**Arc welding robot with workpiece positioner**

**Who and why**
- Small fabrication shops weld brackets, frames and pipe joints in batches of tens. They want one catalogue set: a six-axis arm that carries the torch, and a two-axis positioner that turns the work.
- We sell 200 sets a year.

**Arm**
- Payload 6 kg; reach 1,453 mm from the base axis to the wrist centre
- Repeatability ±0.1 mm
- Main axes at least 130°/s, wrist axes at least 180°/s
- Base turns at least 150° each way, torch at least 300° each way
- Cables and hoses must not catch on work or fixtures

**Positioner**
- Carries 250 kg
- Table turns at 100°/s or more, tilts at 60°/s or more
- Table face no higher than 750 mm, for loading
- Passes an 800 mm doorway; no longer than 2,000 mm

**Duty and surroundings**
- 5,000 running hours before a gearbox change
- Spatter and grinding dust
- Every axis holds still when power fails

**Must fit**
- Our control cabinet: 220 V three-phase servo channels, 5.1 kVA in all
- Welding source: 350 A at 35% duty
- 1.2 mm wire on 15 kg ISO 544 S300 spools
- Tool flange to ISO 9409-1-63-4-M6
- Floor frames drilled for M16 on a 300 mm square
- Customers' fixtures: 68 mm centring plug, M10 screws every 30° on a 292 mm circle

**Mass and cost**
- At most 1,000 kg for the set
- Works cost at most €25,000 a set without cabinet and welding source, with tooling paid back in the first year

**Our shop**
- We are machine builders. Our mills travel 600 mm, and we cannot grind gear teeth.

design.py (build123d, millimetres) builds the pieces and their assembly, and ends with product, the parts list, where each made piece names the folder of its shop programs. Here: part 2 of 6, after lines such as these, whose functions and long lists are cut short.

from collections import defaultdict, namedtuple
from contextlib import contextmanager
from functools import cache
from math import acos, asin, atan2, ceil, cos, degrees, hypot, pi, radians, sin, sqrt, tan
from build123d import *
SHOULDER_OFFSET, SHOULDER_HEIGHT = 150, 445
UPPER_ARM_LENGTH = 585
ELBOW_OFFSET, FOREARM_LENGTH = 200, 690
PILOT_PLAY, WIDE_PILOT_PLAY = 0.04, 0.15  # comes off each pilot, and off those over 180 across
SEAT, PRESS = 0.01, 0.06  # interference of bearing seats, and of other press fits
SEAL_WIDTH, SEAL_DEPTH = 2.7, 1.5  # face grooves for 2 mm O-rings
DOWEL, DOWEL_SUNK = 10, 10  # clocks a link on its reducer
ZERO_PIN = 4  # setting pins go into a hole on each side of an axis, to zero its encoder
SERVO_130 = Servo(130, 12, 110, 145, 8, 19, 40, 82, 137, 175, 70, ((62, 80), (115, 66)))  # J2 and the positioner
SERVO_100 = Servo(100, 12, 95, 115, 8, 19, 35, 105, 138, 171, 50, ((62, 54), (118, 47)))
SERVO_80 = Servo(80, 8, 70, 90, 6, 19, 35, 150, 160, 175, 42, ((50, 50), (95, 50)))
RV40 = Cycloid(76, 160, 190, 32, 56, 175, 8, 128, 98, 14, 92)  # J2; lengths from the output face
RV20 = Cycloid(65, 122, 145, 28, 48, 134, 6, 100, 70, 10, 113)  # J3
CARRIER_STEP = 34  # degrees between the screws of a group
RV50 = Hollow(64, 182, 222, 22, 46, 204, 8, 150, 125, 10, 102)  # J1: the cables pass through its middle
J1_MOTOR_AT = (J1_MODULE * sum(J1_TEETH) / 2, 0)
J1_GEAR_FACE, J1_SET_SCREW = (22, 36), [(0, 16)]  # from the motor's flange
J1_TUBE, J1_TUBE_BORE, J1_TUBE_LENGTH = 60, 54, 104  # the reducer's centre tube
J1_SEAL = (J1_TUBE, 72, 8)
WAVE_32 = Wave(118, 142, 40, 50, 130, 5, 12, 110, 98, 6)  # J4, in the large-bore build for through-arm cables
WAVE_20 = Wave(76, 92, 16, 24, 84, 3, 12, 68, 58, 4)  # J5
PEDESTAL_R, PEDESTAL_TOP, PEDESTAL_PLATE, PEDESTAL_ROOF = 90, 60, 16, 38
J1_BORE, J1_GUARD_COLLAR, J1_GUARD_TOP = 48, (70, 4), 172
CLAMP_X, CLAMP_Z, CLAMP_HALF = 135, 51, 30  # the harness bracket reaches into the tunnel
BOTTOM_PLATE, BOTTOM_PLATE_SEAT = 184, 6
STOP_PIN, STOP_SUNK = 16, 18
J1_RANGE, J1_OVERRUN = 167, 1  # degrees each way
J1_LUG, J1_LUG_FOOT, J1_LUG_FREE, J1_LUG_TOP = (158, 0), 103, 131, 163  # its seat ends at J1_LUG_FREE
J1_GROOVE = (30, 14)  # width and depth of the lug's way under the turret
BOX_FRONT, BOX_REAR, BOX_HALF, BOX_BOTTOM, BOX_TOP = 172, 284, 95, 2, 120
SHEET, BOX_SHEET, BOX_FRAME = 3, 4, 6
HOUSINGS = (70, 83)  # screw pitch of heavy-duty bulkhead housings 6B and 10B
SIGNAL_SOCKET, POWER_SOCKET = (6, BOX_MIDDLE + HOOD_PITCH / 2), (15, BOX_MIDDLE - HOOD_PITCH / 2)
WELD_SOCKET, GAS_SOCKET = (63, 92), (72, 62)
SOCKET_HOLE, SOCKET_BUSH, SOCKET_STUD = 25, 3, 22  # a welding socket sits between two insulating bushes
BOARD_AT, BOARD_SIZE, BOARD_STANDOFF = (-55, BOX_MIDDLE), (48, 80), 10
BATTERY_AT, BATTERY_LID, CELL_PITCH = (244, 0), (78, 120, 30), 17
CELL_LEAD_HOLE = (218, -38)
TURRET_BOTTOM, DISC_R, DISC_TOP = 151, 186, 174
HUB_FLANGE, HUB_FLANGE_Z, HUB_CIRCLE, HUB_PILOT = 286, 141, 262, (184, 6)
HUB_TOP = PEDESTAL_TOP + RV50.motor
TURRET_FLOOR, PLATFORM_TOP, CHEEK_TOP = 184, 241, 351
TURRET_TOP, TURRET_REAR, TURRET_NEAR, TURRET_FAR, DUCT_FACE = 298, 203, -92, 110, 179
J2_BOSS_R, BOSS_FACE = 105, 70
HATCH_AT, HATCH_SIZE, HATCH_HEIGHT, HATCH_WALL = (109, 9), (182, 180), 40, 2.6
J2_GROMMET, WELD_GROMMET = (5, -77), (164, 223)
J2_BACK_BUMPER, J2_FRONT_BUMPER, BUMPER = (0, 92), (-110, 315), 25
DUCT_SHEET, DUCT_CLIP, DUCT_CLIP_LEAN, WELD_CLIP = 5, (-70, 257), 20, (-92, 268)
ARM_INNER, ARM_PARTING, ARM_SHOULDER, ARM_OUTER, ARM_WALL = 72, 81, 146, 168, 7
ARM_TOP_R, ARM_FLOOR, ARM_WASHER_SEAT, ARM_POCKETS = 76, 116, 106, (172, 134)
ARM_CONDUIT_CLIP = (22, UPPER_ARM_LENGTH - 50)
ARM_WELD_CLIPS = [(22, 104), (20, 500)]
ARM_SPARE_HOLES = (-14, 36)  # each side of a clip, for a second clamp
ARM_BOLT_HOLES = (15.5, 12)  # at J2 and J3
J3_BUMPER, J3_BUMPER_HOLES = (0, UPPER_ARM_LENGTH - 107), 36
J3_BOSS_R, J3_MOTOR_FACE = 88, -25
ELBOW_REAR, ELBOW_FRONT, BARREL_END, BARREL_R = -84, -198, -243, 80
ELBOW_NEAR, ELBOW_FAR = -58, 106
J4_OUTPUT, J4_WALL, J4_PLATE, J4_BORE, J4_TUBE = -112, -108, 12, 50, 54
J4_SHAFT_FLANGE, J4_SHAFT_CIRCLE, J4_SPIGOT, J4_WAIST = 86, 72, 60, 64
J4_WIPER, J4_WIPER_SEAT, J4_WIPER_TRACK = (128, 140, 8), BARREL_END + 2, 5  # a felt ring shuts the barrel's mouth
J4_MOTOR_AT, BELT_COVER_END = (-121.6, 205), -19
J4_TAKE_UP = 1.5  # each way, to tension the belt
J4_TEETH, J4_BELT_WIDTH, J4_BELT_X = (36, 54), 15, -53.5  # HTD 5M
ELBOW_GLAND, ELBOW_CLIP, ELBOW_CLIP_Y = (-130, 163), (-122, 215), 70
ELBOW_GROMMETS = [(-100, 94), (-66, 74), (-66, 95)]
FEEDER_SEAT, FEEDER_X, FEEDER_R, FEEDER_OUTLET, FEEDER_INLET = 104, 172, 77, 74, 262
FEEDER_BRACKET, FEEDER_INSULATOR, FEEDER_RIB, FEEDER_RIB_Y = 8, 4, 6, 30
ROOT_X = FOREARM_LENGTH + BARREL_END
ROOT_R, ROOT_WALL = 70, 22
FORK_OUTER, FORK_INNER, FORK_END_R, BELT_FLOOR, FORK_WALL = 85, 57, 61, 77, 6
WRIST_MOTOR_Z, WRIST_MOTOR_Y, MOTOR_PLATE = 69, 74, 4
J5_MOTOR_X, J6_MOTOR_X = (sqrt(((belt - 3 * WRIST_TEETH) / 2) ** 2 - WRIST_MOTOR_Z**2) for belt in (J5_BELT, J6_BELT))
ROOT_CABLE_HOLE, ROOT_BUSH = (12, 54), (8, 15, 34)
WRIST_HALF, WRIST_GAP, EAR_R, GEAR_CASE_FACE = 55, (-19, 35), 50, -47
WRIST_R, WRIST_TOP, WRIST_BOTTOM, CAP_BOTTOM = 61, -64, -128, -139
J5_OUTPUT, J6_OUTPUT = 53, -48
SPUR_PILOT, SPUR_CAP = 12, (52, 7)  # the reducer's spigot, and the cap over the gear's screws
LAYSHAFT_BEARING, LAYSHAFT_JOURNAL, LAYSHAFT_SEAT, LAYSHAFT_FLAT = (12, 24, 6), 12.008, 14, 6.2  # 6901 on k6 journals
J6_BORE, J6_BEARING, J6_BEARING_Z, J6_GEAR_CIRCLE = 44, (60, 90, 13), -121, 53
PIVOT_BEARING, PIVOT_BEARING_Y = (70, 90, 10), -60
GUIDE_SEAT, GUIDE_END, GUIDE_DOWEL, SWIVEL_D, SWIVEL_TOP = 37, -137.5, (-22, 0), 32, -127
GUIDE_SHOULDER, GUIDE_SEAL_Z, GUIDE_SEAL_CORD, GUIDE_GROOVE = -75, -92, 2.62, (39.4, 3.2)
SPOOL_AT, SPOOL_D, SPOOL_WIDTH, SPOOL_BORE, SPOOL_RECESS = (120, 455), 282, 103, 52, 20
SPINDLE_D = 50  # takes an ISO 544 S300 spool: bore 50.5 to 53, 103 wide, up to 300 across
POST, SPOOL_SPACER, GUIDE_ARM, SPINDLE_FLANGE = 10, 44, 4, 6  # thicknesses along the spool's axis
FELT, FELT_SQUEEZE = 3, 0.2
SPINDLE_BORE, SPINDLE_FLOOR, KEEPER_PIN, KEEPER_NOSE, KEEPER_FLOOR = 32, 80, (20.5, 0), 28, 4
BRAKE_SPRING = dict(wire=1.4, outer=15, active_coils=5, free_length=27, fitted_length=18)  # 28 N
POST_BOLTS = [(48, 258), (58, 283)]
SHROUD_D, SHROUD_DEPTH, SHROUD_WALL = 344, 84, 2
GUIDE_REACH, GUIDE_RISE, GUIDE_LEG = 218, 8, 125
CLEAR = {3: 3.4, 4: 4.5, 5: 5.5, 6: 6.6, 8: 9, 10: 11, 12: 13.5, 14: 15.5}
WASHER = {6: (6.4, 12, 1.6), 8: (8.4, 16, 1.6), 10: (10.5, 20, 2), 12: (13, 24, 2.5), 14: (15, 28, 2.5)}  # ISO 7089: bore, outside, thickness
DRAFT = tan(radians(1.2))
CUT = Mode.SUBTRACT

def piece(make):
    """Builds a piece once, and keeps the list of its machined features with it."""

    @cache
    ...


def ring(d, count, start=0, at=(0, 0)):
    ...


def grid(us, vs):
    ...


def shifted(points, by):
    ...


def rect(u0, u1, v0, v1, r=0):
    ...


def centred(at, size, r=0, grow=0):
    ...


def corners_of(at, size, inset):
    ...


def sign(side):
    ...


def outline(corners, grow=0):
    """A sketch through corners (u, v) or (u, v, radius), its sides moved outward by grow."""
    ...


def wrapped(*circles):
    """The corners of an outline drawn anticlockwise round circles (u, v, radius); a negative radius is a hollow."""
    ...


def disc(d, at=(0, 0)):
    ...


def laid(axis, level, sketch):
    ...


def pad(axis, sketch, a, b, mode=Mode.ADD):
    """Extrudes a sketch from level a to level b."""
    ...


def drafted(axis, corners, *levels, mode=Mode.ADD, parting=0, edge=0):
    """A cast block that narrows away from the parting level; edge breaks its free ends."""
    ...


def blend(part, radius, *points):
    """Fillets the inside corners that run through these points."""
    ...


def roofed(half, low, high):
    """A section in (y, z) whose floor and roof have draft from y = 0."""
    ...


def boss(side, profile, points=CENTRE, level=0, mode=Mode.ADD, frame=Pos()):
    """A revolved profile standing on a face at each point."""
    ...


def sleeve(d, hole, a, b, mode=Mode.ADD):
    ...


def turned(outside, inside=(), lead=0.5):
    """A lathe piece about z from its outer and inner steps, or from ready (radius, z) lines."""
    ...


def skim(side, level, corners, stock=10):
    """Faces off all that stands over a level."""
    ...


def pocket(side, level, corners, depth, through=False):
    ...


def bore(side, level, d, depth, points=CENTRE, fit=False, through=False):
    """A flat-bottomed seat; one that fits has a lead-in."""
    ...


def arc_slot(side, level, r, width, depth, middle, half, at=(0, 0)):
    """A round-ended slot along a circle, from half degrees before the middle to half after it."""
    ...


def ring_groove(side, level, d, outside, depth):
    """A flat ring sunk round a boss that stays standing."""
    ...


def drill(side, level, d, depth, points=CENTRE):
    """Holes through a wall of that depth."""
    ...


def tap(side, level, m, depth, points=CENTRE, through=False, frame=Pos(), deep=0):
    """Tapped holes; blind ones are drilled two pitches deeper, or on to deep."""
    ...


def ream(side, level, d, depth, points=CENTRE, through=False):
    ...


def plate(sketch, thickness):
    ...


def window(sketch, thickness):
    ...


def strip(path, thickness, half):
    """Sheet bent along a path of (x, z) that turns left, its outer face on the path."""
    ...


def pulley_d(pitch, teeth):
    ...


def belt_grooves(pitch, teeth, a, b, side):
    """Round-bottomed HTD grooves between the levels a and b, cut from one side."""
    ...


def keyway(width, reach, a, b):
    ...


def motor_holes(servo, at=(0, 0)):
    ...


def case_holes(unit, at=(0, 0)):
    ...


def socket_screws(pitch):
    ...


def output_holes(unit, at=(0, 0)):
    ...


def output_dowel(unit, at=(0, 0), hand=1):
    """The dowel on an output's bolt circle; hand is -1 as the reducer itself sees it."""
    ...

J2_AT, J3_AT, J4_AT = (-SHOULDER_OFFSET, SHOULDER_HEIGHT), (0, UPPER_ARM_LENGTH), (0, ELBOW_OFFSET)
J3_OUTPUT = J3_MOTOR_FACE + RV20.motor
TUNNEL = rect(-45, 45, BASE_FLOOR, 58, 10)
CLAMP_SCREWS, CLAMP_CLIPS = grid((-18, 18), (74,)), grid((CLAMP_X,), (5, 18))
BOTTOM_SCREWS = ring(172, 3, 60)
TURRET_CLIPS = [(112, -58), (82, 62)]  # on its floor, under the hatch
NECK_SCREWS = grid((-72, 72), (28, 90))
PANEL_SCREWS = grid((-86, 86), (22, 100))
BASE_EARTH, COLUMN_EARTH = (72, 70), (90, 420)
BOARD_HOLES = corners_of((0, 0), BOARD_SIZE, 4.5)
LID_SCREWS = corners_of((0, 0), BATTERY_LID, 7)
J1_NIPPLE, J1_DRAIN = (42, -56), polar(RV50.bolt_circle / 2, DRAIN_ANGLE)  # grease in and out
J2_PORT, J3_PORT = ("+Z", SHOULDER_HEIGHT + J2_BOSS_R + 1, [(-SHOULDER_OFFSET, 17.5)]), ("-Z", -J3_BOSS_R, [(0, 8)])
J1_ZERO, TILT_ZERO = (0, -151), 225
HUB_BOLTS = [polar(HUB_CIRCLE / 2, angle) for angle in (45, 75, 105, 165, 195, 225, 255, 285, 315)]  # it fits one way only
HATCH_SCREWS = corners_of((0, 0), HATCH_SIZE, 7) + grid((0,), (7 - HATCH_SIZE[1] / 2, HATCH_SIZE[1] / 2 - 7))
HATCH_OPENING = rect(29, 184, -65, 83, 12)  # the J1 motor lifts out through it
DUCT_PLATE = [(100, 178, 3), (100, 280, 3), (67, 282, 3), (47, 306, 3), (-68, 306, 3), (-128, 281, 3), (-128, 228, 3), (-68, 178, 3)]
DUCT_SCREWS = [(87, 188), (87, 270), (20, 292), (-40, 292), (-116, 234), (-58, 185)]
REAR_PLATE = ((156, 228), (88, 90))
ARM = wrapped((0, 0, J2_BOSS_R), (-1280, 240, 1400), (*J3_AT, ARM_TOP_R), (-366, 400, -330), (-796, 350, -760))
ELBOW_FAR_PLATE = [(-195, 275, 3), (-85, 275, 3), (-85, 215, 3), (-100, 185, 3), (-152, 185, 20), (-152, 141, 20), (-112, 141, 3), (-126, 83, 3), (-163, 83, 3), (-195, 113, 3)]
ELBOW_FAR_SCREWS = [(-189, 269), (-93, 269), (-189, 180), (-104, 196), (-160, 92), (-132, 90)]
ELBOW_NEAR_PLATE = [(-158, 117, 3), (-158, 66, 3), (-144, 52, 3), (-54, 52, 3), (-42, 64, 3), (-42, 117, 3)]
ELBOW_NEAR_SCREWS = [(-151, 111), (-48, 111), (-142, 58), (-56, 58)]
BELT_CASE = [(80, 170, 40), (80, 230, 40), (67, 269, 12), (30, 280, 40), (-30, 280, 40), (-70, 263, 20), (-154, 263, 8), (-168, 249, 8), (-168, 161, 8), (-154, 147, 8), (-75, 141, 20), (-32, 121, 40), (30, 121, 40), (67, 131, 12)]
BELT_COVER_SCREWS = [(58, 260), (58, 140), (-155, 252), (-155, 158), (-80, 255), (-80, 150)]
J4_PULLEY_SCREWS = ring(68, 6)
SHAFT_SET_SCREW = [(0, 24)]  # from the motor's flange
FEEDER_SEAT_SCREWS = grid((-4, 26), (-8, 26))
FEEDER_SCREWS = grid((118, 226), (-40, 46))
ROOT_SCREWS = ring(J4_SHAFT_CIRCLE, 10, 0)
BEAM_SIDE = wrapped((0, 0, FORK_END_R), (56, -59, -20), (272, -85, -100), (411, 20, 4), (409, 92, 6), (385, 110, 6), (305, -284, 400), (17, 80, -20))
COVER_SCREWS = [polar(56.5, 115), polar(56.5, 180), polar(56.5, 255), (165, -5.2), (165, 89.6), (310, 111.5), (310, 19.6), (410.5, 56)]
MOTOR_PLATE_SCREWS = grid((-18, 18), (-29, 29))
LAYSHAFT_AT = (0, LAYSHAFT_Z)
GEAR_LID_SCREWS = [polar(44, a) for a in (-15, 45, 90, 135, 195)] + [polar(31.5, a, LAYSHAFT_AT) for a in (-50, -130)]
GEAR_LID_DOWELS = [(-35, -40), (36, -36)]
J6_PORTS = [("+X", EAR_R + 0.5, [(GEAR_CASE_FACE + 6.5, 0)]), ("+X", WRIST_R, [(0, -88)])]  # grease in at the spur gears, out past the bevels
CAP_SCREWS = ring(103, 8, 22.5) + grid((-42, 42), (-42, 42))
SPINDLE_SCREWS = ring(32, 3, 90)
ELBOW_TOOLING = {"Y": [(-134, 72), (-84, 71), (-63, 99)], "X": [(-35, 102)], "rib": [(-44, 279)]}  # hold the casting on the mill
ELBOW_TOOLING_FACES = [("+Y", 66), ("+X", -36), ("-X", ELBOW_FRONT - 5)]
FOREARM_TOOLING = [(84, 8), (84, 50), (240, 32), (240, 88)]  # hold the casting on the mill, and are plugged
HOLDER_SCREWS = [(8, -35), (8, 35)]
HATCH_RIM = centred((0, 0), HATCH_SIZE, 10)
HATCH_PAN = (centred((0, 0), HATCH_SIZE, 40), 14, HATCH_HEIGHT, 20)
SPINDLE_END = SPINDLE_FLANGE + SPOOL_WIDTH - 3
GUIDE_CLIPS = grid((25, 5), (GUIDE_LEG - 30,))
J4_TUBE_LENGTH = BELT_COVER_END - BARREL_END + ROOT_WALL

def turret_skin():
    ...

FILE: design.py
@cache
def turret_rooms():
    low = [(-119, -46, 8), (-22, -64, 22), (5, -46, 14), (5, 44, 12), (-3, 60, 8), (-119, 60, 8)]
    high = [(-166, -22, 8), (-14, -55, 22), (4, -42, 14), (4, 44, 12), (-4, 60, 8), (-166, 60, 8)]
    seat = [(-9, -100), (212, -100), (212, 107), (-15, 107, 6), (-15, 77, 6), (17, 77, 4), (17, -67, 4), (-9, -67, 4)]  # of hatch, bumper and bush
    duct = [(78, 194, 8), (78, 268, 8), (54, 284, 8), (-62, 284, 8), (-108, 266, 8), (-108, 236, 8), (-58, 194, 8)]
    with BuildPart() as inside:  # motor room, cable box and duct
        boss("Z", [(0, 120), (89, 120), (89, TURRET_FLOOR + 4), (52, TURRET_FLOOR + 6), (52, 285, 3), (0, 285)])
        pad("Z", outline(centred(J1_MOTOR_AT, (SERVO_100.frame,) * 2, 19, 3)), 120, TURRET_FLOOR + 2)
        pad("Z", outline([(-72, 72, 12), (-72, -20), (-122, -20, 8), (-122, -58, 8), (-105, -97, 60), (-44, -119, 4), (-44, -131, 4), (84, -131, 22), (104, -90, 8), (104, 72, 12)]), TURRET_FLOOR, PLATFORM_TOP - 8)
        loft([laid("Z", TURRET_FLOOR + 2, outline(low)), laid("Z", CHEEK_TOP - 11, outline(high))], ruled=True)
        pad("Y", outline(rect(-12, TURRET_REAR - 8, TURRET_FLOOR, TURRET_TOP - 12, 6)), TURRET_NEAR + 7, TURRET_FAR - 12)
        pad("Y", outline(duct), 50, DUCT_FACE + 25)
        pad("Y", outline([(88, 185, 8), (88, 273, 8), (56, 287, 8), (-64, 287, 8), (-117, 270, 8), (-117, 232, 8), (-60, 185, 8)]), 52, DUCT_FACE - 16)
        boss("-Y", rect(0, 17, 0, 29), [J2_FRONT_BUMPER], 68, CUT)
        pad("Y", outline(rect(34, 72, 244, 300, 8)), TURRET_NEAR, TURRET_NEAR + 23, CUT)  # boss for the spool post
        pad("Z", outline(HATCH_OPENING), 280, TURRET_TOP + 20)
        pad("Z", outline(seat), TURRET_TOP, TURRET_TOP + 20)
    with BuildPart() as recess:  # between the cheek's two front ribs
        pad("X", outline([(-6, 336, 5), (48, 336, 5), (10, 205, 3), (-6, 205, 3)]), -225, -120)
        pad("Y", outline([(-128, 190), (-176, 345), (-100, 345), (-100, 190)]), -20, 60, CUT)
        pad("Y", outline([(-168, 190), (-222, 345), (-240, 345), (-240, 190)]), -20, 60, CUT)
    return inside.part, recess.part


def grease_port(side, level, points, wall):
    drill(side, level, 5, wall, points)
    tap(side, level, 8, 12, points)


def motor_seal_seat(side, level, servo, at=(0, 0)):
    bore(side, level, servo.pilot + 2 * SEAL_WIDTH, SEAL_DEPTH, [at])


def cycloid_seat(unit, output, face, at=(0, 0)):
    """Recess, pilot, grease room and tapped holes for a reducer whose output face looks along +Y."""
    flange, case_end = output - unit.far, output - unit.length + 6
    bore("+Y", face, unit.flange + 2, face - flange, [at])
    bore("+Y", flange, unit.body, flange - case_end, [at], fit=True)
    bore("+Y", case_end, unit.carrier + 6, 9, [at])
    tap("+Y", flange, unit.screw, 11 + unit.screw, case_holes(unit, at))


@piece
def make_turret():
    with BuildPart() as part:
        add(turret_skin())
        add(turret_rooms(), mode=CUT)
        bore("-Z", TURRET_BOTTOM, HUB_FLANGE + 3, HUB_TOP - TURRET_BOTTOM)
        bore("-Z", HUB_TOP, HUB_PILOT[0], HUB_PILOT[1] + 1, fit=True)
        tap("-Z", HUB_TOP, 10, 15, HUB_BOLTS)
        arc_slot("-Z", TURRET_BOTTOM, J1_LUG[0], *J1_GROOVE, 0, J1_RANGE + J1_OVERRUN)
        ream("-Z", TURRET_BOTTOM + J1_GROOVE[1], ZERO_PIN, 11, [J1_ZERO], through=True)
        ream("-X", J2_AT[0] - J2_BOSS_R, ZERO_PIN, 5, [(BOSS_FACE - 10, SHOULDER_HEIGHT)])
        bore("+Y", BOSS_FACE + 3, 2 * J2_BOSS_R + 4, 3, [J2_AT])
        cycloid_seat(RV40, RV40.motor, BOSS_FACE, J2_AT)
        bore("+Y", 13, SERVO_130.pilot, 16, [J2_AT], fit=True, through=True)
        skim("+Y", DUCT_FACE, rect(-135, 105, DISC_TOP + 2, 310), 4)
        pocket("+Y", DUCT_FACE, [(-66, 255, 7), (-88, 312, 7), (-122, 299, 7), (-100, 242, 7)], 36)  # the conduit's way out
        tap("+Y", DUCT_FACE, 5, 10, DUCT_SCREWS)
        pocket("+Y", TURRET_FAR, centred(*REAR_PLATE, 10, -16), 12, through=True)
        tap("+Y", TURRET_FAR, 5, 8, corners_of(*REAR_PLATE, 8))
        ream("+Y", 68, STOP_PIN, STOP_SUNK, [J2_FRONT_BUMPER])
        bore("-Y", -3, 176, 3, [J2_AT])
        motor_seal_seat("-Y", 0, SERVO_130, J2_AT)
        grease_port(*J2_PORT, 42)
        tap("-Y", 0, SERVO_130.screw, 15, motor_holes(SERVO_130, J2_AT))
        tap("-Y", TURRET_NEAR, 10, 18, POST_BOLTS)
        tap("+Z", TURRET_TOP, 5, 8, shifted(HATCH_SCREWS, HATCH_AT))
        tap("+Z", TURRET_FLOOR, 5, 10, TURRET_CLIPS)
        tap("+Z", TURRET_TOP, 8, 12, [J2_BACK_BUMPER], through=True)
        drill("+Z", TURRET_TOP, 15, 12, [J2_GROMMET])
    return part.part


@cache
def upper_arm_skin():
    with BuildPart() as part:
        rows = [(ARM_INNER, -7), (ARM_PARTING, 0), (ARM_SHOULDER, -1.5), (ARM_OUTER - 3, -13), (ARM_OUTER, -18)]
        loft([laid("Y", y, outline(ARM, grow)) for y, grow in rows], ruled=True)
        pad("X", outline([(124, -110), (132, 10, 120), (ARM_OUTER + 2, 78), (ARM_OUTER + 2, -110)]), -130, 130, CUT)
        pad("X", outline([(121, 670), (128, 585, 80), (ARM_OUTER + 2, 540), (ARM_OUTER + 2, 670)]), -130, 130, CUT)
        drafted("Y", rect(100, 120, 128, 176, 3), ARM_PARTING - 3, ARM_PARTING, 112, parting=ARM_PARTING)  # meets the J2 bumper
    return part.part


@cache
def upper_arm_rooms():
    with BuildPart() as part:
        rows = [(ARM_INNER + ARM_WALL, -13), (ARM_PARTING + 5, -ARM_WALL), (ARM_SHOULDER - 2, -ARM_WALL - 1.5), (ARM_OUTER - ARM_WALL, -20)]
        loft([laid("Y", y, outline(ARM, grow)) for y, grow in rows], ruled=True)
        pad("X", outline([(70, 94), (122, 94, 10), (122, 48), (138, 48), (166, 88), (166, 526), (134, 558), (122, 558), (122, 510, 10), (70, 510)]), -130, 130, Mode.INTERSECT)
        boss("+Y", [(0, 0), (21, 0), (16, 29, 3), (0, 29)], [J3_BUMPER], ARM_INNER, CUT)
        for d, at in zip(ARM_POCKETS, ((0, 0), J3_AT)):
            boss("+Y", [(0, 0), (d / 2 + 1, 0, 2), (d / 2 - 0.5, 70), (0, 70)], [at], ARM_FLOOR + 3)
    return (part.part,)


@piece
def make_upper_arm():
    with BuildPart() as part:
        add(upper_arm_skin())
        add(upper_arm_rooms(), mode=CUT)
        drill("-Y", ARM_INNER, 5, ARM_WALL, ARM_WELD_CLIPS)  # tooling holes
        tap("+Y", ARM_OUTER, 5, ARM_WALL, ARM_WELD_CLIPS, through=True)
        pocket("-Y", ARM_INNER, rect(-32, 32, -J2_BOSS_R - 24, -J2_BOSS_R + 2, 11), 28)  # where the gate was
        for unit, output, at, d, hole in zip((RV40, RV20), (RV40.motor, J3_OUTPUT), ((0, 0), J3_AT), ARM_POCKETS, ARM_BOLT_HOLES):
            bore("-Y", ARM_INNER, unit.body + 4, output - 3 - ARM_INNER, [at])
            bore("-Y", output - 3, unit.carrier, 3, [at], fit=True)
            drill("-Y", output, hole, ARM_FLOOR + 3 - output, output_holes(unit, at))
            tap("-Y", output, 10, ARM_FLOOR + 3 - output, [at], through=True)  # grease port
            bore("+Y", ARM_FLOOR + 3, d - 4, 3, [at])
            for middle in (0, 180):  # seats of the washers
                arc_slot("+Y", ARM_FLOOR, unit.bolt_circle / 2, WASHER[unit.bolt][1] + 2, ARM_FLOOR - ARM_WASHER_SEAT, middle, CARRIER_STEP, at)
            ream("-Y", output, DOWEL, DOWEL_SUNK + 0.5, output_dowel(unit, at))
        tap("+Y", ARM_OUTER, 5, ARM_WALL, [(x + step, z) for x, z in ARM_WELD_CLIPS for step in ARM_SPARE_HOLES], through=True)
        tap("-Y", ARM_INNER, 4, 4, ring(J3_BUMPER_HOLES, 2, 0, J3_BUMPER))
        ream("-X", -J2_BOSS_R, ZERO_PIN, 6, [(ARM_PARTING + 14, 0)])
        ream("+X", ARM_TOP_R + 3, ZERO_PIN, 7, [(ARM_PARTING + 14, UPPER_ARM_LENGTH)])
        tap("+Y", ARM_FLOOR, 5, 10, [ARM_CONDUIT_CLIP])
        ream("-Y", ARM_INNER, STOP_PIN, STOP_SUNK, [J3_BUMPER])
    return part.part


@cache
def elbow_housing_skin():
    rear = ELBOW_REAR + 5
    box = [(ELBOW_FRONT - 5, 205), (rear, 205), (rear, 120), (-36, 120, 5), (-36, 47, 5), (-158, 47, 5), (ELBOW_FRONT - 5, 88, 5)]
    side = [(ELBOW_FRONT - 0.5, 279, 5), (rear + 0.5, 279, 5), (rear + 0.5, 215, 5), (-121, 79, 5), (-178, 79, 5), (ELBOW_FRONT - 0.5, 98, 5)]
    with BuildPart() as part:
        boss("+Y", [(0, J3_MOTOR_FACE - 3), (J3_BOSS_R - 0.6, J3_MOTOR_FACE - 3, 5), (J3_BOSS_R, 0), (J3_BOSS_R - 1, 44), (84, 48), (83.4, BOSS_FACE + 3), (0, BOSS_FACE + 3)])
        boss("+X", [(0, rear + 1), (BARREL_R, rear - 1), (BARREL_R, -206, 2), (BARREL_R - 3, -210, 2), (BARREL_R - 3, BARREL_END, 4), (0, BARREL_END - 2)], [J4_AT])
        drafted("Y", box, ELBOW_NEAR, 0, 66, edge=2)
        drafted("Y", side, 0, ELBOW_FAR + 3)
        drafted("Y", [(-65, -57), (-156, 52), (-140, 100), (-40, 100), (0, 0)], -22, 0, 38, edge=2)  # web
        drafted("Y", [(-64, -54, 3), (-152, 53), (-134, 62), (-52, -44, 3)], -42, 0, edge=2)  # rib
        drafted("Y", [(-54, -43), (-178, 81), (-170, 104), (-60, 104), (0, 0)], 0, 58, edge=2)  # meets the J3 bumper
        drafted("Y", rect(-44, 39, 60, FEEDER_SEAT + 3, 4), -21, 0, 57, edge=2)  # feeder seat, and the other J3 stop
        drafted("Y", rect(-137, -121, 240, 288, 5), -52, 0, 52, edge=2)  # mounting rib on top
        blend(part, 6, (-141, ELBOW_NEAR, 145))  # barrel to box
        blend(part, 3, (-197, 66, 245))  # barrel to cable chamber
        blend(part, 4, (-81, 58, 21))  # web to boss
        blend(part, 6, (-152, 18, 47))  # web to box
        blend(part, 3, (-115, 38, 19))  # step in the web
        blend(part, 4, (-105, -22, 24), (-84, -22, 25), (-98, -22, 47))  # behind the rib
        blend(part, 6, (39, 22, 79))  # feeder seat to boss
        blend(part, 4, (-1, 57, 84))
        drafted("Y", centred((BARREL_END + 17, ELBOW_OFFSET), (24, 20), 3), 72, BARREL_R + 2, parting=72)  # pad for the J4 setting pin
    return part.part


@cache
def elbow_housing_rooms():
    chamber = [(-190, 268, 6), (J4_WALL, 268, 6), (J4_WALL, 150, 6), (-126, 96, 6), (-165, 96, 6), (-190, 119, 6)]
    with BuildPart() as inside:
        boss("+X", [(0, -55), (55, -55), (55, J4_WALL), (71, J4_WALL, 3), (71, -234, 3), (64, -237), (64, -270), (0, -270)], [J4_AT])
        pad("Y", outline(chamber), -16, ELBOW_FAR - 13)
        pad("Y", outline([(-188, 96, 8), (-152, 58, 8), (-76, 58, 8), (-46, 84, 6), (-46, 111, 6), (-188, 111, 6)]), -44, 54)
        pad("Y", outline(rect(-182, -111, 192, 262, 8)), 86, ELBOW_FAR + 25)
        pad("Y", disc(32, ELBOW_GLAND), 86, ELBOW_FAR + 3)
        pad("Y", outline([(-172, 84, 8), (-112, 84, 8), (-112, 160, 8), (-192, 160, 8), (-192, 112, 8)]), ELBOW_NEAR + 14, 20)
        pad("Y", outline(rect(-144, -55, 64, 106, 8)), ELBOW_NEAR - 22, -24)
        pad("Y", outline(rect(-146, -100, 203, 227, 4)), 60, ELBOW_CLIP_Y, CUT)  # boss for the cable clip
    with BuildPart() as recess:  # in the web's front edge
        pad("Y", outline([(-97, -38, 3), (-147, 22, 3), (-128, 42, 6), (-80, 42, 6), (-88, 5, 40), (-82, -26, 6)]), -13, 29)
    with BuildPart() as grease:  # behind the reducer
        boss("+Y", [(0, -50), (31, -50), (32, -28), (32, -4), (58, -4, 5), (58, 42), (69, 46), (69, 73), (68, 95), (0, 95)])
    return inside.part, recess.part, grease.part


@piece
def make_elbow_housing():
    with BuildPart() as part:
        add(elbow_housing_skin())
        add(elbow_housing_rooms(), mode=CUT)
        for side, level in ELBOW_TOOLING_FACES:
            tap(side, level, 8, 20, ELBOW_TOOLING[side[1]], through=True)
        drill("+X", -121, 6.6, 16, ELBOW_TOOLING["rib"])
        skim("+Y", ELBOW_FAR, rect(-205, -70, 70, 290))
        bore("+Y", BOSS_FACE + 3, 172, 3)
        cycloid_seat(RV20, J3_OUTPUT, BOSS_FACE)
        bore("+Y", -4, SERVO_80.pilot, 24, fit=True, through=True)
        tap("+Y", ELBOW_FAR, 4, 9, ELBOW_FAR_SCREWS)
        tap("+Y", ELBOW_CLIP_Y, 4, 10, [ELBOW_CLIP], through=True)
        pocket("-Y", J3_MOTOR_FACE - 3, rect(-43, 43, -43, 43, 9), 3)
        motor_seal_seat("-Y", J3_MOTOR_FACE, SERVO_80)
        grease_port(*J3_PORT, 32)
        tap("-Y", J3_MOTOR_FACE, SERVO_80.screw, 14, motor_holes(SERVO_80))
        tap("-Y", ELBOW_NEAR, 4, 9, ELBOW_NEAR_SCREWS)
        pocket("+X", ELBOW_REAR + 7, rect(-95, 125, 120.5, 295, 11), 7)
        bore("+X", ELBOW_REAR, WAVE_32.body, ELBOW_REAR - J4_WALL, [J4_AT], fit=True, through=True)
        tap("+X", ELBOW_REAR, WAVE_32.screw, 15, case_holes(WAVE_32, J4_AT))
        bore("-X", BARREL_END - 2, J4_WIPER[1] + 0.4, J4_WIPER_SEAT - BARREL_END + 2, [J4_AT])
        pocket("-Y", -22, rect(-34, 54, FEEDER_SEAT, FEEDER_SEAT + 24, 11), 66)
        tap("+Z", FEEDER_SEAT, 6, 14, FEEDER_SEAT_SCREWS)
        ream("+X", 84, ZERO_PIN, 6, [(BOSS_FACE - 10, 0)])
        ream("+Y", BARREL_R + 2, ZERO_PIN, 6, [(BARREL_END + 14, ELBOW_OFFSET)])
    return part.part


@cache
def belt_cover_skin():
    rim = ELBOW_REAR + J4_PLATE - 4
    with BuildPart() as part:
        drafted("X", BELT_CASE, rim, BELT_COVER_END, parting=rim, edge=6)
        drafted("X", rect(-50, 50, 250, 287, 4), rim, -54, parting=rim, edge=2)  # mounting rib on top
        drafted("X", centred((BARREL_R - 3, ELBOW_OFFSET), (12, 20), 3), rim, BELT_COVER_END - 7, parting=rim, edge=1)  # pad on the far side
    return part.part


@cache
def belt_cover_rooms():
    rim = ELBOW_REAR + J4_PLATE - 4
    with BuildPart() as part:
        loft([laid("X", x, outline(BELT_CASE, grow)) for x, grow in ((rim, -4.5), (BELT_COVER_END - 8, -5.5), (BELT_COVER_END - 5, -7.4))], ruled=True)
        boss("+X", rect(0, 7, -3, 60), BELT_COVER_SCREWS, rim, CUT)
    return (part.part,)


@piece
def make_belt_cover():
    rim = ELBOW_REAR + J4_PLATE
    with BuildPart() as part:
        add(belt_cover_skin())
        add(belt_cover_rooms(), mode=CUT)
        skim("-X", rim, rect(-176, 88, 114, 294))
        bore("-X", BELT_COVER_END - 5, J4_BORE + 6, 5, [J4_AT], through=True)
        drill("-X", rim, CLEAR[4], 23, BELT_COVER_SCREWS)
        bore("+X", BELT_COVER_END, 8, BELT_COVER_END - rim - 22, BELT_COVER_SCREWS)
    return part.part


def keel(half, wall=0):
    """The section of the forearm's underside, half wide at its foot."""
    side = [(82 - wall, 30), (82 - wall, 16), (half - wall, -60)]
    return outline([(-y, z) for y, z in side] + side[::-1])


@cache
def forearm_skin():
    arch = [(36, -56), (110, -27, 200), (220, -22, 900), (330, -27, 300), (398, -50, 40), (418, -74), (418, -100), (36, -100)]
    with BuildPart() as part:
        boss("+X", [(0, ROOT_X + 4), (44, ROOT_X + 3), (46, ROOT_X - 3), (ROOT_R, ROOT_X - 3.5, 2), (ROOT_R, 430, 2), (ROOT_R - 2, 427), (ROOT_R - 2, 402, 60), (54, 320), (0, 318)])
        loft([laid("X", 20, keel(76)), laid("X", 400, keel(30)), laid("X", 424, outline([(-58, 28), (-62, 16), (-22, -58), (22, -58), (62, 16), (58, 28)]))], ruled=True)
        loft([laid("Y", y, outline(arch, DRAFT * abs(y))) for y in (-90, 0, 90)], ruled=True, mode=CUT)
        pad("Y", outline(rect(10, 42, -70, -40)), -90, 90, CUT)
        rows = [(-FORK_OUTER - 3, 0), (0, 2), (FORK_OUTER + 3, 0)]
        loft([laid("Y", y, outline(BEAM_SIDE, grow)) for y, grow in rows], ruled=True)
        for way in (-1, 1):  # belt troughs
            loft([laid("Y", way * BELT_FLOOR, outline(BEAM_SIDE, -11)), laid("Y", way * (FORK_OUTER + 4), outline(BEAM_SIDE, -9.5))], ruled=True, mode=CUT)
        blend(part, 3, (149, -73, -14), (149, 73, -14))  # keel to beams
        blend(part, 3, (416, -37, 57))  # motor case to root
    return part.part


@cache
def forearm_rooms():
    plan = [(-90, -FORK_INNER), (200, -FORK_INNER, 300), (330, -45, 300), (408, -41, 38), (408, 41, 38), (330, 45, 300), (200, FORK_INNER, 300), (-90, FORK_INNER)]
    height = [(-85, -85), (420, -85), (420, 40), (262, 40, 8), (262, 110, 8), (215, 101.5, 200), (60, 65.5), (-85, 65.5)]
    with BuildPart() as channel:  # the torch cable's way between the beams
        pad("Z", outline(plan), -90, 120)
        pad("Y", outline(height), -70, 70, Mode.INTERSECT)
        pad("Z", outline([(-85, -FORK_INNER), (125, -FORK_INNER, 45), (125, FORK_INNER, 45), (-85, FORK_INNER)]), 0, 105)
        boss("+X", [(0, 300), (36, 300), (42, 330), (42, ROOT_X - ROOT_WALL), (27, ROOT_X - ROOT_WALL), (27, ROOT_X + 25), (0, ROOT_X + 25)])
        loft([laid("X", 54, keel(72, 7)), laid("X", 400, keel(30, 8))], ruled=True)
        pad("X", outline(rect(-55, 55, -28, 28, 6)), 390, ROOT_X - ROOT_WALL - 2)
        pad("Y", outline([(53, -6, 8), (257, 20, 8), (257, 108, 8), (215, 100.5, 100), (53, 62.5, 8)]), -BELT_FLOOR, BELT_FLOOR)
        pad("Y", outline(rect(-100, 500, -100, 130)), FORK_WALL - BELT_FLOOR, BELT_FLOOR - FORK_WALL, Mode.INTERSECT)
    with BuildPart() as motors:
        pad("Y", outline(rect(269, 408, 46, 93, 6)), -64, 64)
        pad("Y", outline([(269, 80), (400, 80), (400, 98, 6), (386, 110, 6), (269, 108, 6)]), -58, 58)
        pad("Y", outline(rect(280, 390, 47, 91, 4)), -FORK_OUTER - 20, FORK_OUTER + 20)
    return channel.part, motors.part


@piece
def make_forearm():
    with BuildPart() as part:
        add(forearm_skin())
        add(forearm_rooms(), mode=CUT)
        for side, x in (("+Y", J5_MOTOR_X), ("-Y", J6_MOTOR_X)):
            way, motor = sign(side), (x, WRIST_MOTOR_Z)
            tap(side, way * BELT_FLOOR, 8, FORK_WALL, FOREARM_TOOLING, through=True)
            skim(side, way * FORK_OUTER, rect(-66, 420, -66, 122))
            pocket(side, way * FORK_OUTER, centred(motor, (62, 70), 7), FORK_OUTER - WRIST_MOTOR_Y)
            tap(side, way * WRIST_MOTOR_Y, 4, 10, shifted(MOTOR_PLATE_SCREWS, motor))
            tap(side, way * FORK_OUTER, 4, 9, COVER_SCREWS)
        flange = J5_OUTPUT + WAVE_20.near
        bore("+Y", BELT_FLOOR, WAVE_20.flange + 1, BELT_FLOOR - flange)
        bore("+Y", flange, WAVE_20.body, flange - FORK_INNER, fit=True, through=True)  # bored in line with the pivot bearing's seat
        tap("+Y", flange, WAVE_20.screw, 9, case_holes(WAVE_20))
        bore("-Y", -BELT_FLOOR, PIVOT_BEARING[1] + 0.02, BELT_FLOOR + PIVOT_BEARING_Y + 0.5, fit=True)  # the J5 reducer alone locates the wrist along its axis
        bore("-Y", PIVOT_BEARING_Y + 0.5, 84, 2.5, through=True)
        ream("+Y", ROOT_R, ZERO_PIN, 6, [(ROOT_X - 10, 0)])
        ream("-X", -FORK_END_R - 1, ZERO_PIN, 6, [(FORK_INNER + 6, 0)])
        bore("+X", ROOT_X + 4, 96, 4)
        ring_groove("+X", ROOT_X, 92, 2 * ROOT_R + 4, J4_WIPER_TRACK)
        bore("+X", ROOT_X, J4_SPIGOT, ROOT_WALL, fit=True, through=True)
        drill("+X", ROOT_X, CLEAR[6], ROOT_WALL, ROOT_SCREWS)
        drill("+X", ROOT_X, ROOT_BUSH[1], 46, [ROOT_CABLE_HOLE])
    return part.part


@cache
def wrist_housing_skin():
    ears = wrapped((0, 0, EAR_R + 1), (0, -62, 38))
    with BuildPart() as part:
        boss("Z", [(0, WRIST_BOTTOM - 5), (WRIST_R, WRIST_BOTTOM - 5), (WRIST_R, WRIST_TOP, 6), (0, WRIST_TOP)])
        pad("X", roofed(WRIST_HALF, WRIST_BOTTOM - 3.5, WRIST_TOP - 0.5), -70, 70, Mode.INTERSECT)
        drafted("Y", rect(-50, 50, WRIST_BOTTOM - 3, WRIST_TOP - 6, 3), -49, 0, 49, edge=3)  # four corner ribs
        drafted("Y", ears, GEAR_CASE_FACE - 3, 0, WRIST_HALF + 2.5)
        blend(part, 6, *((*at, -100) for at in grid((-36, 36), (-49, 49))))  # drum to ribs
    return part.part


@cache
def wrist_housing_rooms():
    with BuildPart() as part:
        pad("X", outline([(WRIST_GAP[0], 70), (WRIST_GAP[0], WRIST_TOP + 1, 3), (WRIST_GAP[1], WRIST_TOP + 1, 3), (WRIST_GAP[1], 70)]), -66, 66)
        boss("Z", [(0, -155), (36, -155), (36, -74, 3), (0, -74)])
        pad("Z", disc(2 * WRIST_R - 12) & outline(rect(-60, 60, -25, 34)), -103, -73)
        boss("Z", [(0, GUIDE_SHOULDER - 2.5), (28, GUIDE_SHOULDER - 2.5), (31, -72), (0, -72)], mode=CUT)  # carries the cable guide and the layshaft's inner seat
        boss("Z", rect(0, 16, -80, -55))
    return (part.part,)

@piece
def make_wrist_housing():
    face, seat = GEAR_CASE_FACE, J6_BEARING_Z + J6_BEARING[2]
    with BuildPart() as part:
        add(wrist_housing_skin())
        add(wrist_housing_rooms(), mode=CUT)
        skim("+Y", WRIST_HALF, rect(-56, 56, -105, 56))
        bore("+Y", WRIST_HALF, WAVE_20.output, WRIST_HALF - J5_OUTPUT, fit=True)
        bore("+Y", J5_OUTPUT, 46, 13)  # lightens the ear
        drill("+Y", J5_OUTPUT, CLEAR[WAVE_20.bolt], J5_OUTPUT - WRIST_GAP[1], output_holes(WAVE_20))
        pocket("-Y", -WRIST_HALF, rect(-62, 62, -101, 62, 11), WRIST_HALF + face)
        bore("-Y", face, 78, 11)
        bore("-Y", face + 11, SPUR_CAP[0], WRIST_GAP[0] - face - 11, fit=True, through=True)
        bore("-Y", face, 53, 11, [LAYSHAFT_AT])
        bore("-Y", face + 11, 43, 9, [LAYSHAFT_AT])
        bore("-Y", face + 20, LAYSHAFT_BEARING[1] + SEAT, LAYSHAFT_BEARING[2], [LAYSHAFT_AT], fit=True)  # this bearing floats, on a wave washer
        tap("-Y", face, 3, 7, GEAR_LID_SCREWS)
        ream("-Y", face, 3, 5, GEAR_LID_DOWELS)
        skim("-Z", WRIST_BOTTOM, rect(-66, 66, -60, 60))
        bore("-Z", WRIST_BOTTOM, J6_BEARING[1] - SEAT, seat - WRIST_BOTTOM, fit=True)
        bore("-Z", seat, 78, GUIDE_SHOULDER - seat)
        ring_groove("-Z", GUIDE_SHOULDER, 53, 78, 4)  # clears the bevel wheel's teeth
        bore("-Z", GUIDE_SHOULDER, GUIDE_SEAT, WRIST_TOP + 4 - GUIDE_SHOULDER, fit=True, through=True)
        tap("-Z", WRIST_BOTTOM, 4, 11, CAP_SCREWS)
        ream("+Z", WRIST_TOP + 1, 3, WRIST_TOP + 1 - GUIDE_SHOULDER, [GUIDE_DOWEL], through=True)
        for (side, level, points), wall in zip(J6_PORTS, (12, 7)):
            tap(side, level, 6, wall, points, through=True)
        ream("-X", -EAR_R - 1, ZERO_PIN, 7, [(WRIST_HALF - 10, 0)])
    return part.part


# ---------------------------------------------------------------- connector box and batteries
BOX_SECTION = [(-BOX_HALF + BOX_SHEET, BOX_BOTTOM), (BOX_HALF - BOX_SHEET, BOX_BOTTOM), (BOX_HALF - BOX_SHEET, BOX_TOP - BOX_SHEET, 5), (-BOX_HALF + BOX_SHEET, BOX_TOP - BOX_SHEET, 5)]


@piece
def make_box_front():
    with BuildPart() as part:
        plate(outline(BOX_SECTION), BOX_SHEET)
        window(outline(TUNNEL, 1), BOX_SHEET)
        drill("+Z", BOX_SHEET, CLEAR[5], BOX_SHEET, [*NECK_SCREWS, *CLAMP_SCREWS, BASE_EARTH])
    return part.part


@piece
def make_box_frame():
    with BuildPart() as part:
        plate(outline(BOX_SECTION), BOX_FRAME)
        window(outline(rect(-80.5, 80.5, 13, 109, 4)), BOX_FRAME)
        tap("+Z", BOX_FRAME, 5, BOX_FRAME, PANEL_SCREWS, through=True)
    return part.part


@piece
def make_box_floor():
    with BuildPart() as part:
        plate(outline(rect(BOX_FRONT + BOX_SHEET, BOX_REAR - BOX_FRAME, BOX_SHEET - BOX_HALF, BOX_HALF - BOX_SHEET)), BOX_SHEET)
    return part.part


@piece
def make_box_hood():
    middle = (BOX_FRONT + BOX_REAR) / 2
    across = lambda points: [(y, middle - x) for x, y in points]
    with BuildPart() as part:
        strip([(BOX_HALF, BOX_BOTTOM), (BOX_HALF, BOX_TOP), (-BOX_HALF, BOX_TOP), (-BOX_HALF, BOX_BOTTOM)], BOX_SHEET, BOX_REAR - middle)
        tap("+Z", BOX_TOP, 4, BOX_SHEET, across(shifted(LID_SCREWS + HOLDER_SCREWS, BATTERY_AT)), through=True)
        drill("+Z", BOX_TOP, 15, BOX_SHEET, across([CELL_LEAD_HOLE]))
    return part.part


@piece
def make_bottom_plate():  # shuts the cable room from below
    with BuildPart() as part:
        plate(disc(BOTTOM_PLATE), SHEET)
        drill("+Z", SHEET, CLEAR[4], SHEET, BOTTOM_SCREWS)
    return part.part


@piece
def make_harness_bracket():  # is clipped to the cables outside the box, and slides into the tunnel with them
    face = BOX_FRONT + 2 * BOX_SHEET
    with BuildPart() as part:
        strip([(CLAMP_X - 10, CLAMP_Z), (face, CLAMP_Z), (face, CLAMP_Z + 33)], BOX_SHEET, CLAMP_HALF)
        drill("+X", face, CLEAR[5], BOX_SHEET, CLAMP_SCREWS)
        tap("-Z", CLAMP_Z, 5, BOX_SHEET, CLAMP_CLIPS, through=True)
    return part.part


def socket_cutout(side, level, depth, points):
    """Panel cut-outs and screws of the 6B and the 10B heavy-duty bulkhead housing."""
    for at, pitch in zip(points, HOUSINGS):
        pad(side, outline(centred(at, (pitch - 18, 35), 3)), level, level - sign(side) * depth, CUT)
        tap(side, level, 4, depth, shifted(socket_screws(pitch), at), through=True)


@piece
def make_connector_panel():
    with BuildPart() as part:
        plate(outline(rect(-BOX_HALF, BOX_HALF, BOX_BOTTOM, BOX_TOP, 6)), BOX_SHEET)
        drill("+Z", BOX_SHEET, CLEAR[5], BOX_SHEET, PANEL_SCREWS)
        socket_cutout("+Z", BOX_SHEET, BOX_SHEET, [SIGNAL_SOCKET, POWER_SOCKET])
        drill("+Z", BOX_SHEET, SOCKET_HOLE, BOX_SHEET, [WELD_SOCKET])
        drill("+Z", BOX_SHEET, 8.4, BOX_SHEET, [GAS_SOCKET])
        drill("+Z", BOX_SHEET, 4.2, BOX_SHEET, shifted(BOARD_HOLES, BOARD_AT))
    return part.part


@piece
def make_battery_board():
    with BuildPart() as part:
        plate(outline(centred((0, 0), BOARD_SIZE)), 1.6)
        drill("+Z", 1.6, 3.2, 1.6, BOARD_HOLES)
    return part.part


@piece
def make_battery_holder():
    with BuildPart() as part:
        extrude(outline(rect(-14, 30, -42, 42, 4)), 5)
        extrude(outline(rect(-19.5, 36, -27, 27, 1)), 8)
        boss("+X", rect(0, 7.5, -17.4, 33.9), [(k * CELL_PITCH, 10.25) for k in (-1, 0, 1)], mode=CUT)
        drill("+Z", 5, CLEAR[4], 5, HOLDER_SCREWS)
    return part.part


@piece
def make_battery_lid():
    height = BATTERY_LID[2]
    with BuildPart() as part:
        extrude(outline(centred((0, 0), BATTERY_LID, 5)), height)
        fillet(part.edges().group_by(Axis.Z)[-1], 2)
        extrude(outline(centred((0, 0), BATTERY_LID, 3, -2.5)), height - 2.5, mode=CUT)
        boss("Z", rect(0, 5.5, 0, height - 2), LID_SCREWS)
        drill("+Z", height, CLEAR[4], height, LID_SCREWS)
        bore("+Z", height, 8, 4, LID_SCREWS)
    return part.part


# ---------------------------------------------------------------- on the turret
@piece
def make_j1_hub():  # the gear case between reducer, motor and turret
    bottom, case_end = PEDESTAL_TOP + RV50.far, PEDESTAL_TOP + RV50.length - 6
    seal, rim = HUB_FLANGE_Z + J1_SEAL[2], HUB_TOP + HUB_PILOT[1]
    with BuildPart() as part:
        turned(
            [(RV50.flange + 4, bottom, HUB_FLANGE_Z), (HUB_FLANGE, HUB_FLANGE_Z, HUB_TOP), (HUB_PILOT[0] - WIDE_PILOT_PLAY, HUB_TOP, rim)],
            [(RV50.body, bottom, case_end), (RV50.carrier + 10, case_end, HUB_FLANGE_Z), (J1_SEAL[1], HUB_FLANGE_Z, seal), (J1_TUBE + 2, seal, HUB_TOP), (HUB_PILOT[0] - 14, HUB_TOP, rim)],
        )
        pocket("+Z", rim, centred(J1_MOTOR_AT, (SERVO_100.frame,) * 2, 11, 3), HUB_PILOT[1])
        motor_seal_seat("+Z", HUB_TOP, SERVO_100, J1_MOTOR_AT)
        bore("+Z", HUB_TOP - SEAL_DEPTH, SERVO_100.pilot, 4, [J1_MOTOR_AT], fit=True)
        bore("+Z", HUB_TOP - 5, 44, J1_GEAR_FACE[1] - 2, [J1_MOTOR_AT])  # room for the input gear
        tap("+Z", HUB_TOP, SERVO_100.screw, 14.5, motor_holes(SERVO_100, J1_MOTOR_AT))
        tap("+Z", HUB_TOP, 6, HUB_TOP - HUB_FLANGE_Z, [J1_NIPPLE], through=True)
        drill("+Z", HUB_TOP, CLEAR[10], HUB_TOP - HUB_FLANGE_Z, HUB_BOLTS)
        tap("-Z", bottom, RV50.screw, 19, case_holes(RV50))
    return part.part


@piece
def make_j1_guard_tube():  # lines the reducer's centre tube for the cables; the reducer shuts its collar in
    (collar, thick), top, r = J1_GUARD_COLLAR, J1_GUARD_TOP, J1_BORE / 2
    foot, shoulder = PEDESTAL_TOP - thick, PEDESTAL_TOP - 0.2
    with BuildPart() as part:
        turned([(collar, foot, shoulder), (J1_TUBE_BORE - 0.3, shoulder, top)], [(r + 6, foot), (r + 2, foot + 3), (r + 0.2, foot + 7.8), (r, foot + 8), (r, top - 5), (r + 0.6, top - 1.5), (r + 1.8, top)])
    return part.part


@piece
def make_stop_lug():  # holds the drive's peak torque; a crash at full speed bends it and spares the castings
    with BuildPart() as part:
        turned([(STOP_PIN - PILOT_PLAY, J1_LUG_FOOT, J1_LUG_TOP)], lead=1)
    return part.part


def pan(corners, rim, depth, slope, wall=0):
    """The hollow of a formed cover, or with its wall the outside."""
    rows = [(-wall / 2, wall - rim), (depth - 3 + 0.5 * wall, 0.93 * wall - rim - slope), (depth + wall, 0.41 * wall - rim - slope - 3)]
    rows[0] = (wall / 2, rows[0][1])
    return Solid.make_loft([laid("Z", z, outline(corners, grow)).outer_wire() for z, grow in rows], ruled=True)


@piece
def make_turret_hatch():
    with BuildPart() as part:
        extrude(outline(HATCH_RIM), HATCH_WALL)
        add(pan(*HATCH_PAN, HATCH_WALL))
        add(pan(*HATCH_PAN), mode=CUT)
        drill("+Z", HATCH_WALL, CLEAR[5], HATCH_WALL, HATCH_SCREWS)
    return part.part


@piece
def make_duct_plate():
    with BuildPart() as part:
        plate(outline(DUCT_PLATE), DUCT_SHEET)
        drill("+Z", DUCT_SHEET, CLEAR[5], DUCT_SHEET, DUCT_SCREWS)
        tap("+Z", DUCT_SHEET, 5, DUCT_SHEET, [DUCT_CLIP, WELD_CLIP], through=True)
    return part.part


@piece
def make_turret_rear_plate():
    with BuildPart() as part:
        plate(outline(centred(*REAR_PLATE, 3)), SHEET)
        drill("+Z", SHEET, CLEAR[5], SHEET, corners_of(*REAR_PLATE, 8))
        drill("+Z", SHEET, 15, SHEET, [WELD_GROMMET])
    return part.part


@piece
def make_spool_post():
    with BuildPart() as part:
        plate(outline(wrapped((52, 270, 27), (*SPOOL_AT, 36))), POST)
        drill("+Z", POST, CLEAR[10], POST, POST_BOLTS)
        drill("+Z", POST, CLEAR[8], POST, shifted(SPINDLE_SCREWS, SPOOL_AT))
    return part.part


@piece
def make_spool_spacer():
    with BuildPart() as part:
        turned([(68, 0, SPOOL_SPACER)], lead=1)
        drill("+Z", SPOOL_SPACER, CLEAR[8], SPOOL_SPACER, SPINDLE_SCREWS)
    return part.part


@piece
def make_guide_arm():
    with BuildPart() as part:
        strip([(-38, 0), (GUIDE_REACH, 0), (GUIDE_REACH, GUIDE_LEG)], GUIDE_ARM, 35)
        drill("+Z", GUIDE_ARM, CLEAR[8], GUIDE_ARM, ring(32, 3, 90 - GUIDE_RISE))
        tap("+X", GUIDE_REACH, 4, GUIDE_ARM, GUIDE_CLIPS, through=True)
    return part.part


def shroud_profile(wall, depth=SHROUD_DEPTH):
    r = lambda z: SHROUD_D / 2 - wall - (SHROUD_DEPTH - z) * tan(radians(3.5))
    return [(0, wall), (r(wall), wall, 14 - wall), (r(depth), depth), (0, depth)]


@piece
def make_spool_cover():
    with BuildPart() as part:
        boss("Z", shroud_profile(0))
        boss("Z", shroud_profile(SHROUD_WALL), mode=CUT)
        drill("-Z", 0, 15.5, SHROUD_WALL, SPINDLE_SCREWS)
    return part.part


@piece
def make_spool_spindle():
    with BuildPart() as part:
        turned([(78, 0, SPINDLE_FLANGE), (SPINDLE_D, SPINDLE_FLANGE, SPINDLE_END)], lead=1)
        tap("-Z", 0, 8, 23, SPINDLE_SCREWS)
        bore("+Z", SPINDLE_END, SPINDLE_BORE, SPINDLE_END - SPINDLE_FLOOR)
        tap("+Z", SPINDLE_FLOOR, 8, 16)
        ream("+Z", SPINDLE_END, 4, 8, [KEEPER_PIN])
    return part.part


@piece
def make_brake_washer():  # drags on the spool so that it doesn't run on
    with BuildPart() as part:
        plate(disc(76), FELT)
        window(disc(SPOOL_BORE + 2), FELT)
    return part.part


@piece
def make_brake_spring():
    with BuildPart() as part:
        sleeve(BRAKE_SPRING["outer"], BRAKE_SPRING["outer"] - 2 * BRAKE_SPRING["wire"], 0, BRAKE_SPRING["fitted_length"])
    return part.part


@piece
def make_spool_keeper():  # slides in the spindle and on a pin, under the spring
    with BuildPart() as part:
        extrude(disc(78), 5)
        extrude(outline([(*p, 4) for p in ring(72, 6, 30)]), 14)
        sleeve(SPINDLE_BORE - 0.6, 0, -KEEPER_NOSE, 0)
        sleeve(54, 30, 8, 14, CUT)
        bore("+Z", 14, 22, 14 + KEEPER_NOSE - KEEPER_FLOOR)
        drill("-Z", -KEEPER_NOSE, CLEAR[8], KEEPER_FLOOR)
        drill("-Z", 0, CLEAR[4], 8, [KEEPER_PIN])
    return part.part


# ---------------------------------------------------------------- on the elbow
@piece
def make_elbow_far_plate():
    with BuildPart() as part:
        plate(outline(ELBOW_FAR_PLATE), SHEET)
        drill("+Z", SHEET, CLEAR[4], SHEET, ELBOW_FAR_SCREWS)
    return part.part


@piece
def make_elbow_near_plate():
    with BuildPart() as part:
        plate(outline(ELBOW_NEAR_PLATE), SHEET)
        drill("+Z", SHEET, CLEAR[4], SHEET, ELBOW_NEAR_SCREWS)
        drill("+Z", SHEET, 15, SHEET, ELBOW_GROMMETS)
    return part.part


@piece
def make_j4_motor_plate():
    with BuildPart() as part:
        plate(outline(BELT_CASE), J4_PLATE)
        bore("+Z", J4_PLATE, WAVE_32.body, J4_PLATE, [J4_AT], fit=True, through=True)
        bore("+Z", J4_PLATE, SERVO_80.pilot + 2 * J4_TAKE_UP, J4_PLATE, [J4_MOTOR_AT], through=True)
        drill("+Z", J4_PLATE, CLEAR[WAVE_32.screw], J4_PLATE, case_holes(WAVE_32, J4_AT))
        drill("+Z", J4_PLATE, SERVO_80.screw + 2 * J4_TAKE_UP, J4_PLATE, motor_holes(SERVO_80, J4_MOTOR_AT))
        tap("+Z", J4_PLATE, 4, J4_PLATE, BELT_COVER_SCREWS, through=True)
    return part.part


@piece
def make_j4_nut_plate():  # slides with the motor
    with BuildPart() as part:
        plate(outline(wrapped(*((*at, 6.5) for at in motor_holes(SERVO_80)))), 8)
        window(disc(65), 8)
        tap("+Z", 8, SERVO_80.screw, 8, motor_holes(SERVO_80), through=True)
    return part.part


@piece
def make_j4_shaft():
    end = J4_OUTPUT - BARREL_END
    with BuildPart() as part:
        turned([(64 - PILOT_PLAY, -3, 0), (WAVE_32.output, 0, 10), (J4_WAIST, 10, 100), (J4_SHAFT_FLANGE, 100, end), (J4_SPIGOT - PILOT_PLAY, end, end + 4)], [(J4_TUBE + 0.1, -3, end + 4)])
        drill("-Z", 0, CLEAR[WAVE_32.bolt], 10, output_holes(WAVE_32))
        tap("+Z", end, 6, 15, ROOT_SCREWS)
    return part.part


@piece
def make_j4_guard_tube():
    with BuildPart() as part:
        sleeve(J4_TUBE, J4_BORE, 0, J4_TUBE_LENGTH)
    return part.part


@piece
def make_j4_wiper():  # oiled felt, pressed 1 mm by the forearm's root
    hole, d, thickness = J4_WIPER
    with BuildPart() as part:
        plate(disc(d), thickness)
        window(disc(hole), thickness)
    return part.part


@piece
def make_j4_pulley():
    with BuildPart() as part:
        turned([(pulley_d(5, J4_TEETH[1]), 0, 18.5), (92, 18.5, 20)], [(76, 0, 2), (56, 2, 20)], lead=0.3)
        belt_grooves(5, J4_TEETH[1], 0, 18.5, "-Z")
        bore("+Z", 20, 6, 8, J4_PULLEY_SCREWS)
        drill("+Z", 12, CLEAR[3], 10, J4_PULLEY_SCREWS)
    return part.part


@piece
def make_j4_motor_pulley():  # z from the motor's flange
    with BuildPart() as part:
        turned([(38, 14, 28), (63, 28, 29.5), (pulley_d(5, J4_TEETH[0]), 29.5, 47)], [(SERVO_80.shaft, 14, 47)], lead=0.3)
        belt_grooves(5, J4_TEETH[0], 29.5, 47, "+Z")
        keyway(6, 12.3, 14, 47)
        tap("+Y", 19, 5, 10, SHAFT_SET_SCREW, through=True)
    return part.part


@piece
def make_feeder_bracket():
    with BuildPart() as part:
        plate(outline([(-14, -22, 4), (60, -22, 20), (95, -56, 6), (250, -56, 6), (250, 62, 6), (104, 62, 6), (80, 40, 20), (-14, 40, 4)]), FEEDER_BRACKET)
        drill("+Z", FEEDER_BRACKET, CLEAR[6], FEEDER_BRACKET, FEEDER_SEAT_SCREWS)
        tap("+Z", FEEDER_BRACKET, 6, FEEDER_BRACKET, FEEDER_SCREWS, through=True)
    return part.part


@piece
def make_feeder_rib():
    return flat_plate([(60, FEEDER_SEAT), (100, FEEDER_SEAT - 16, 6), (230, FEEDER_SEAT - 16, 6), (240, FEEDER_SEAT)], FEEDER_RIB)
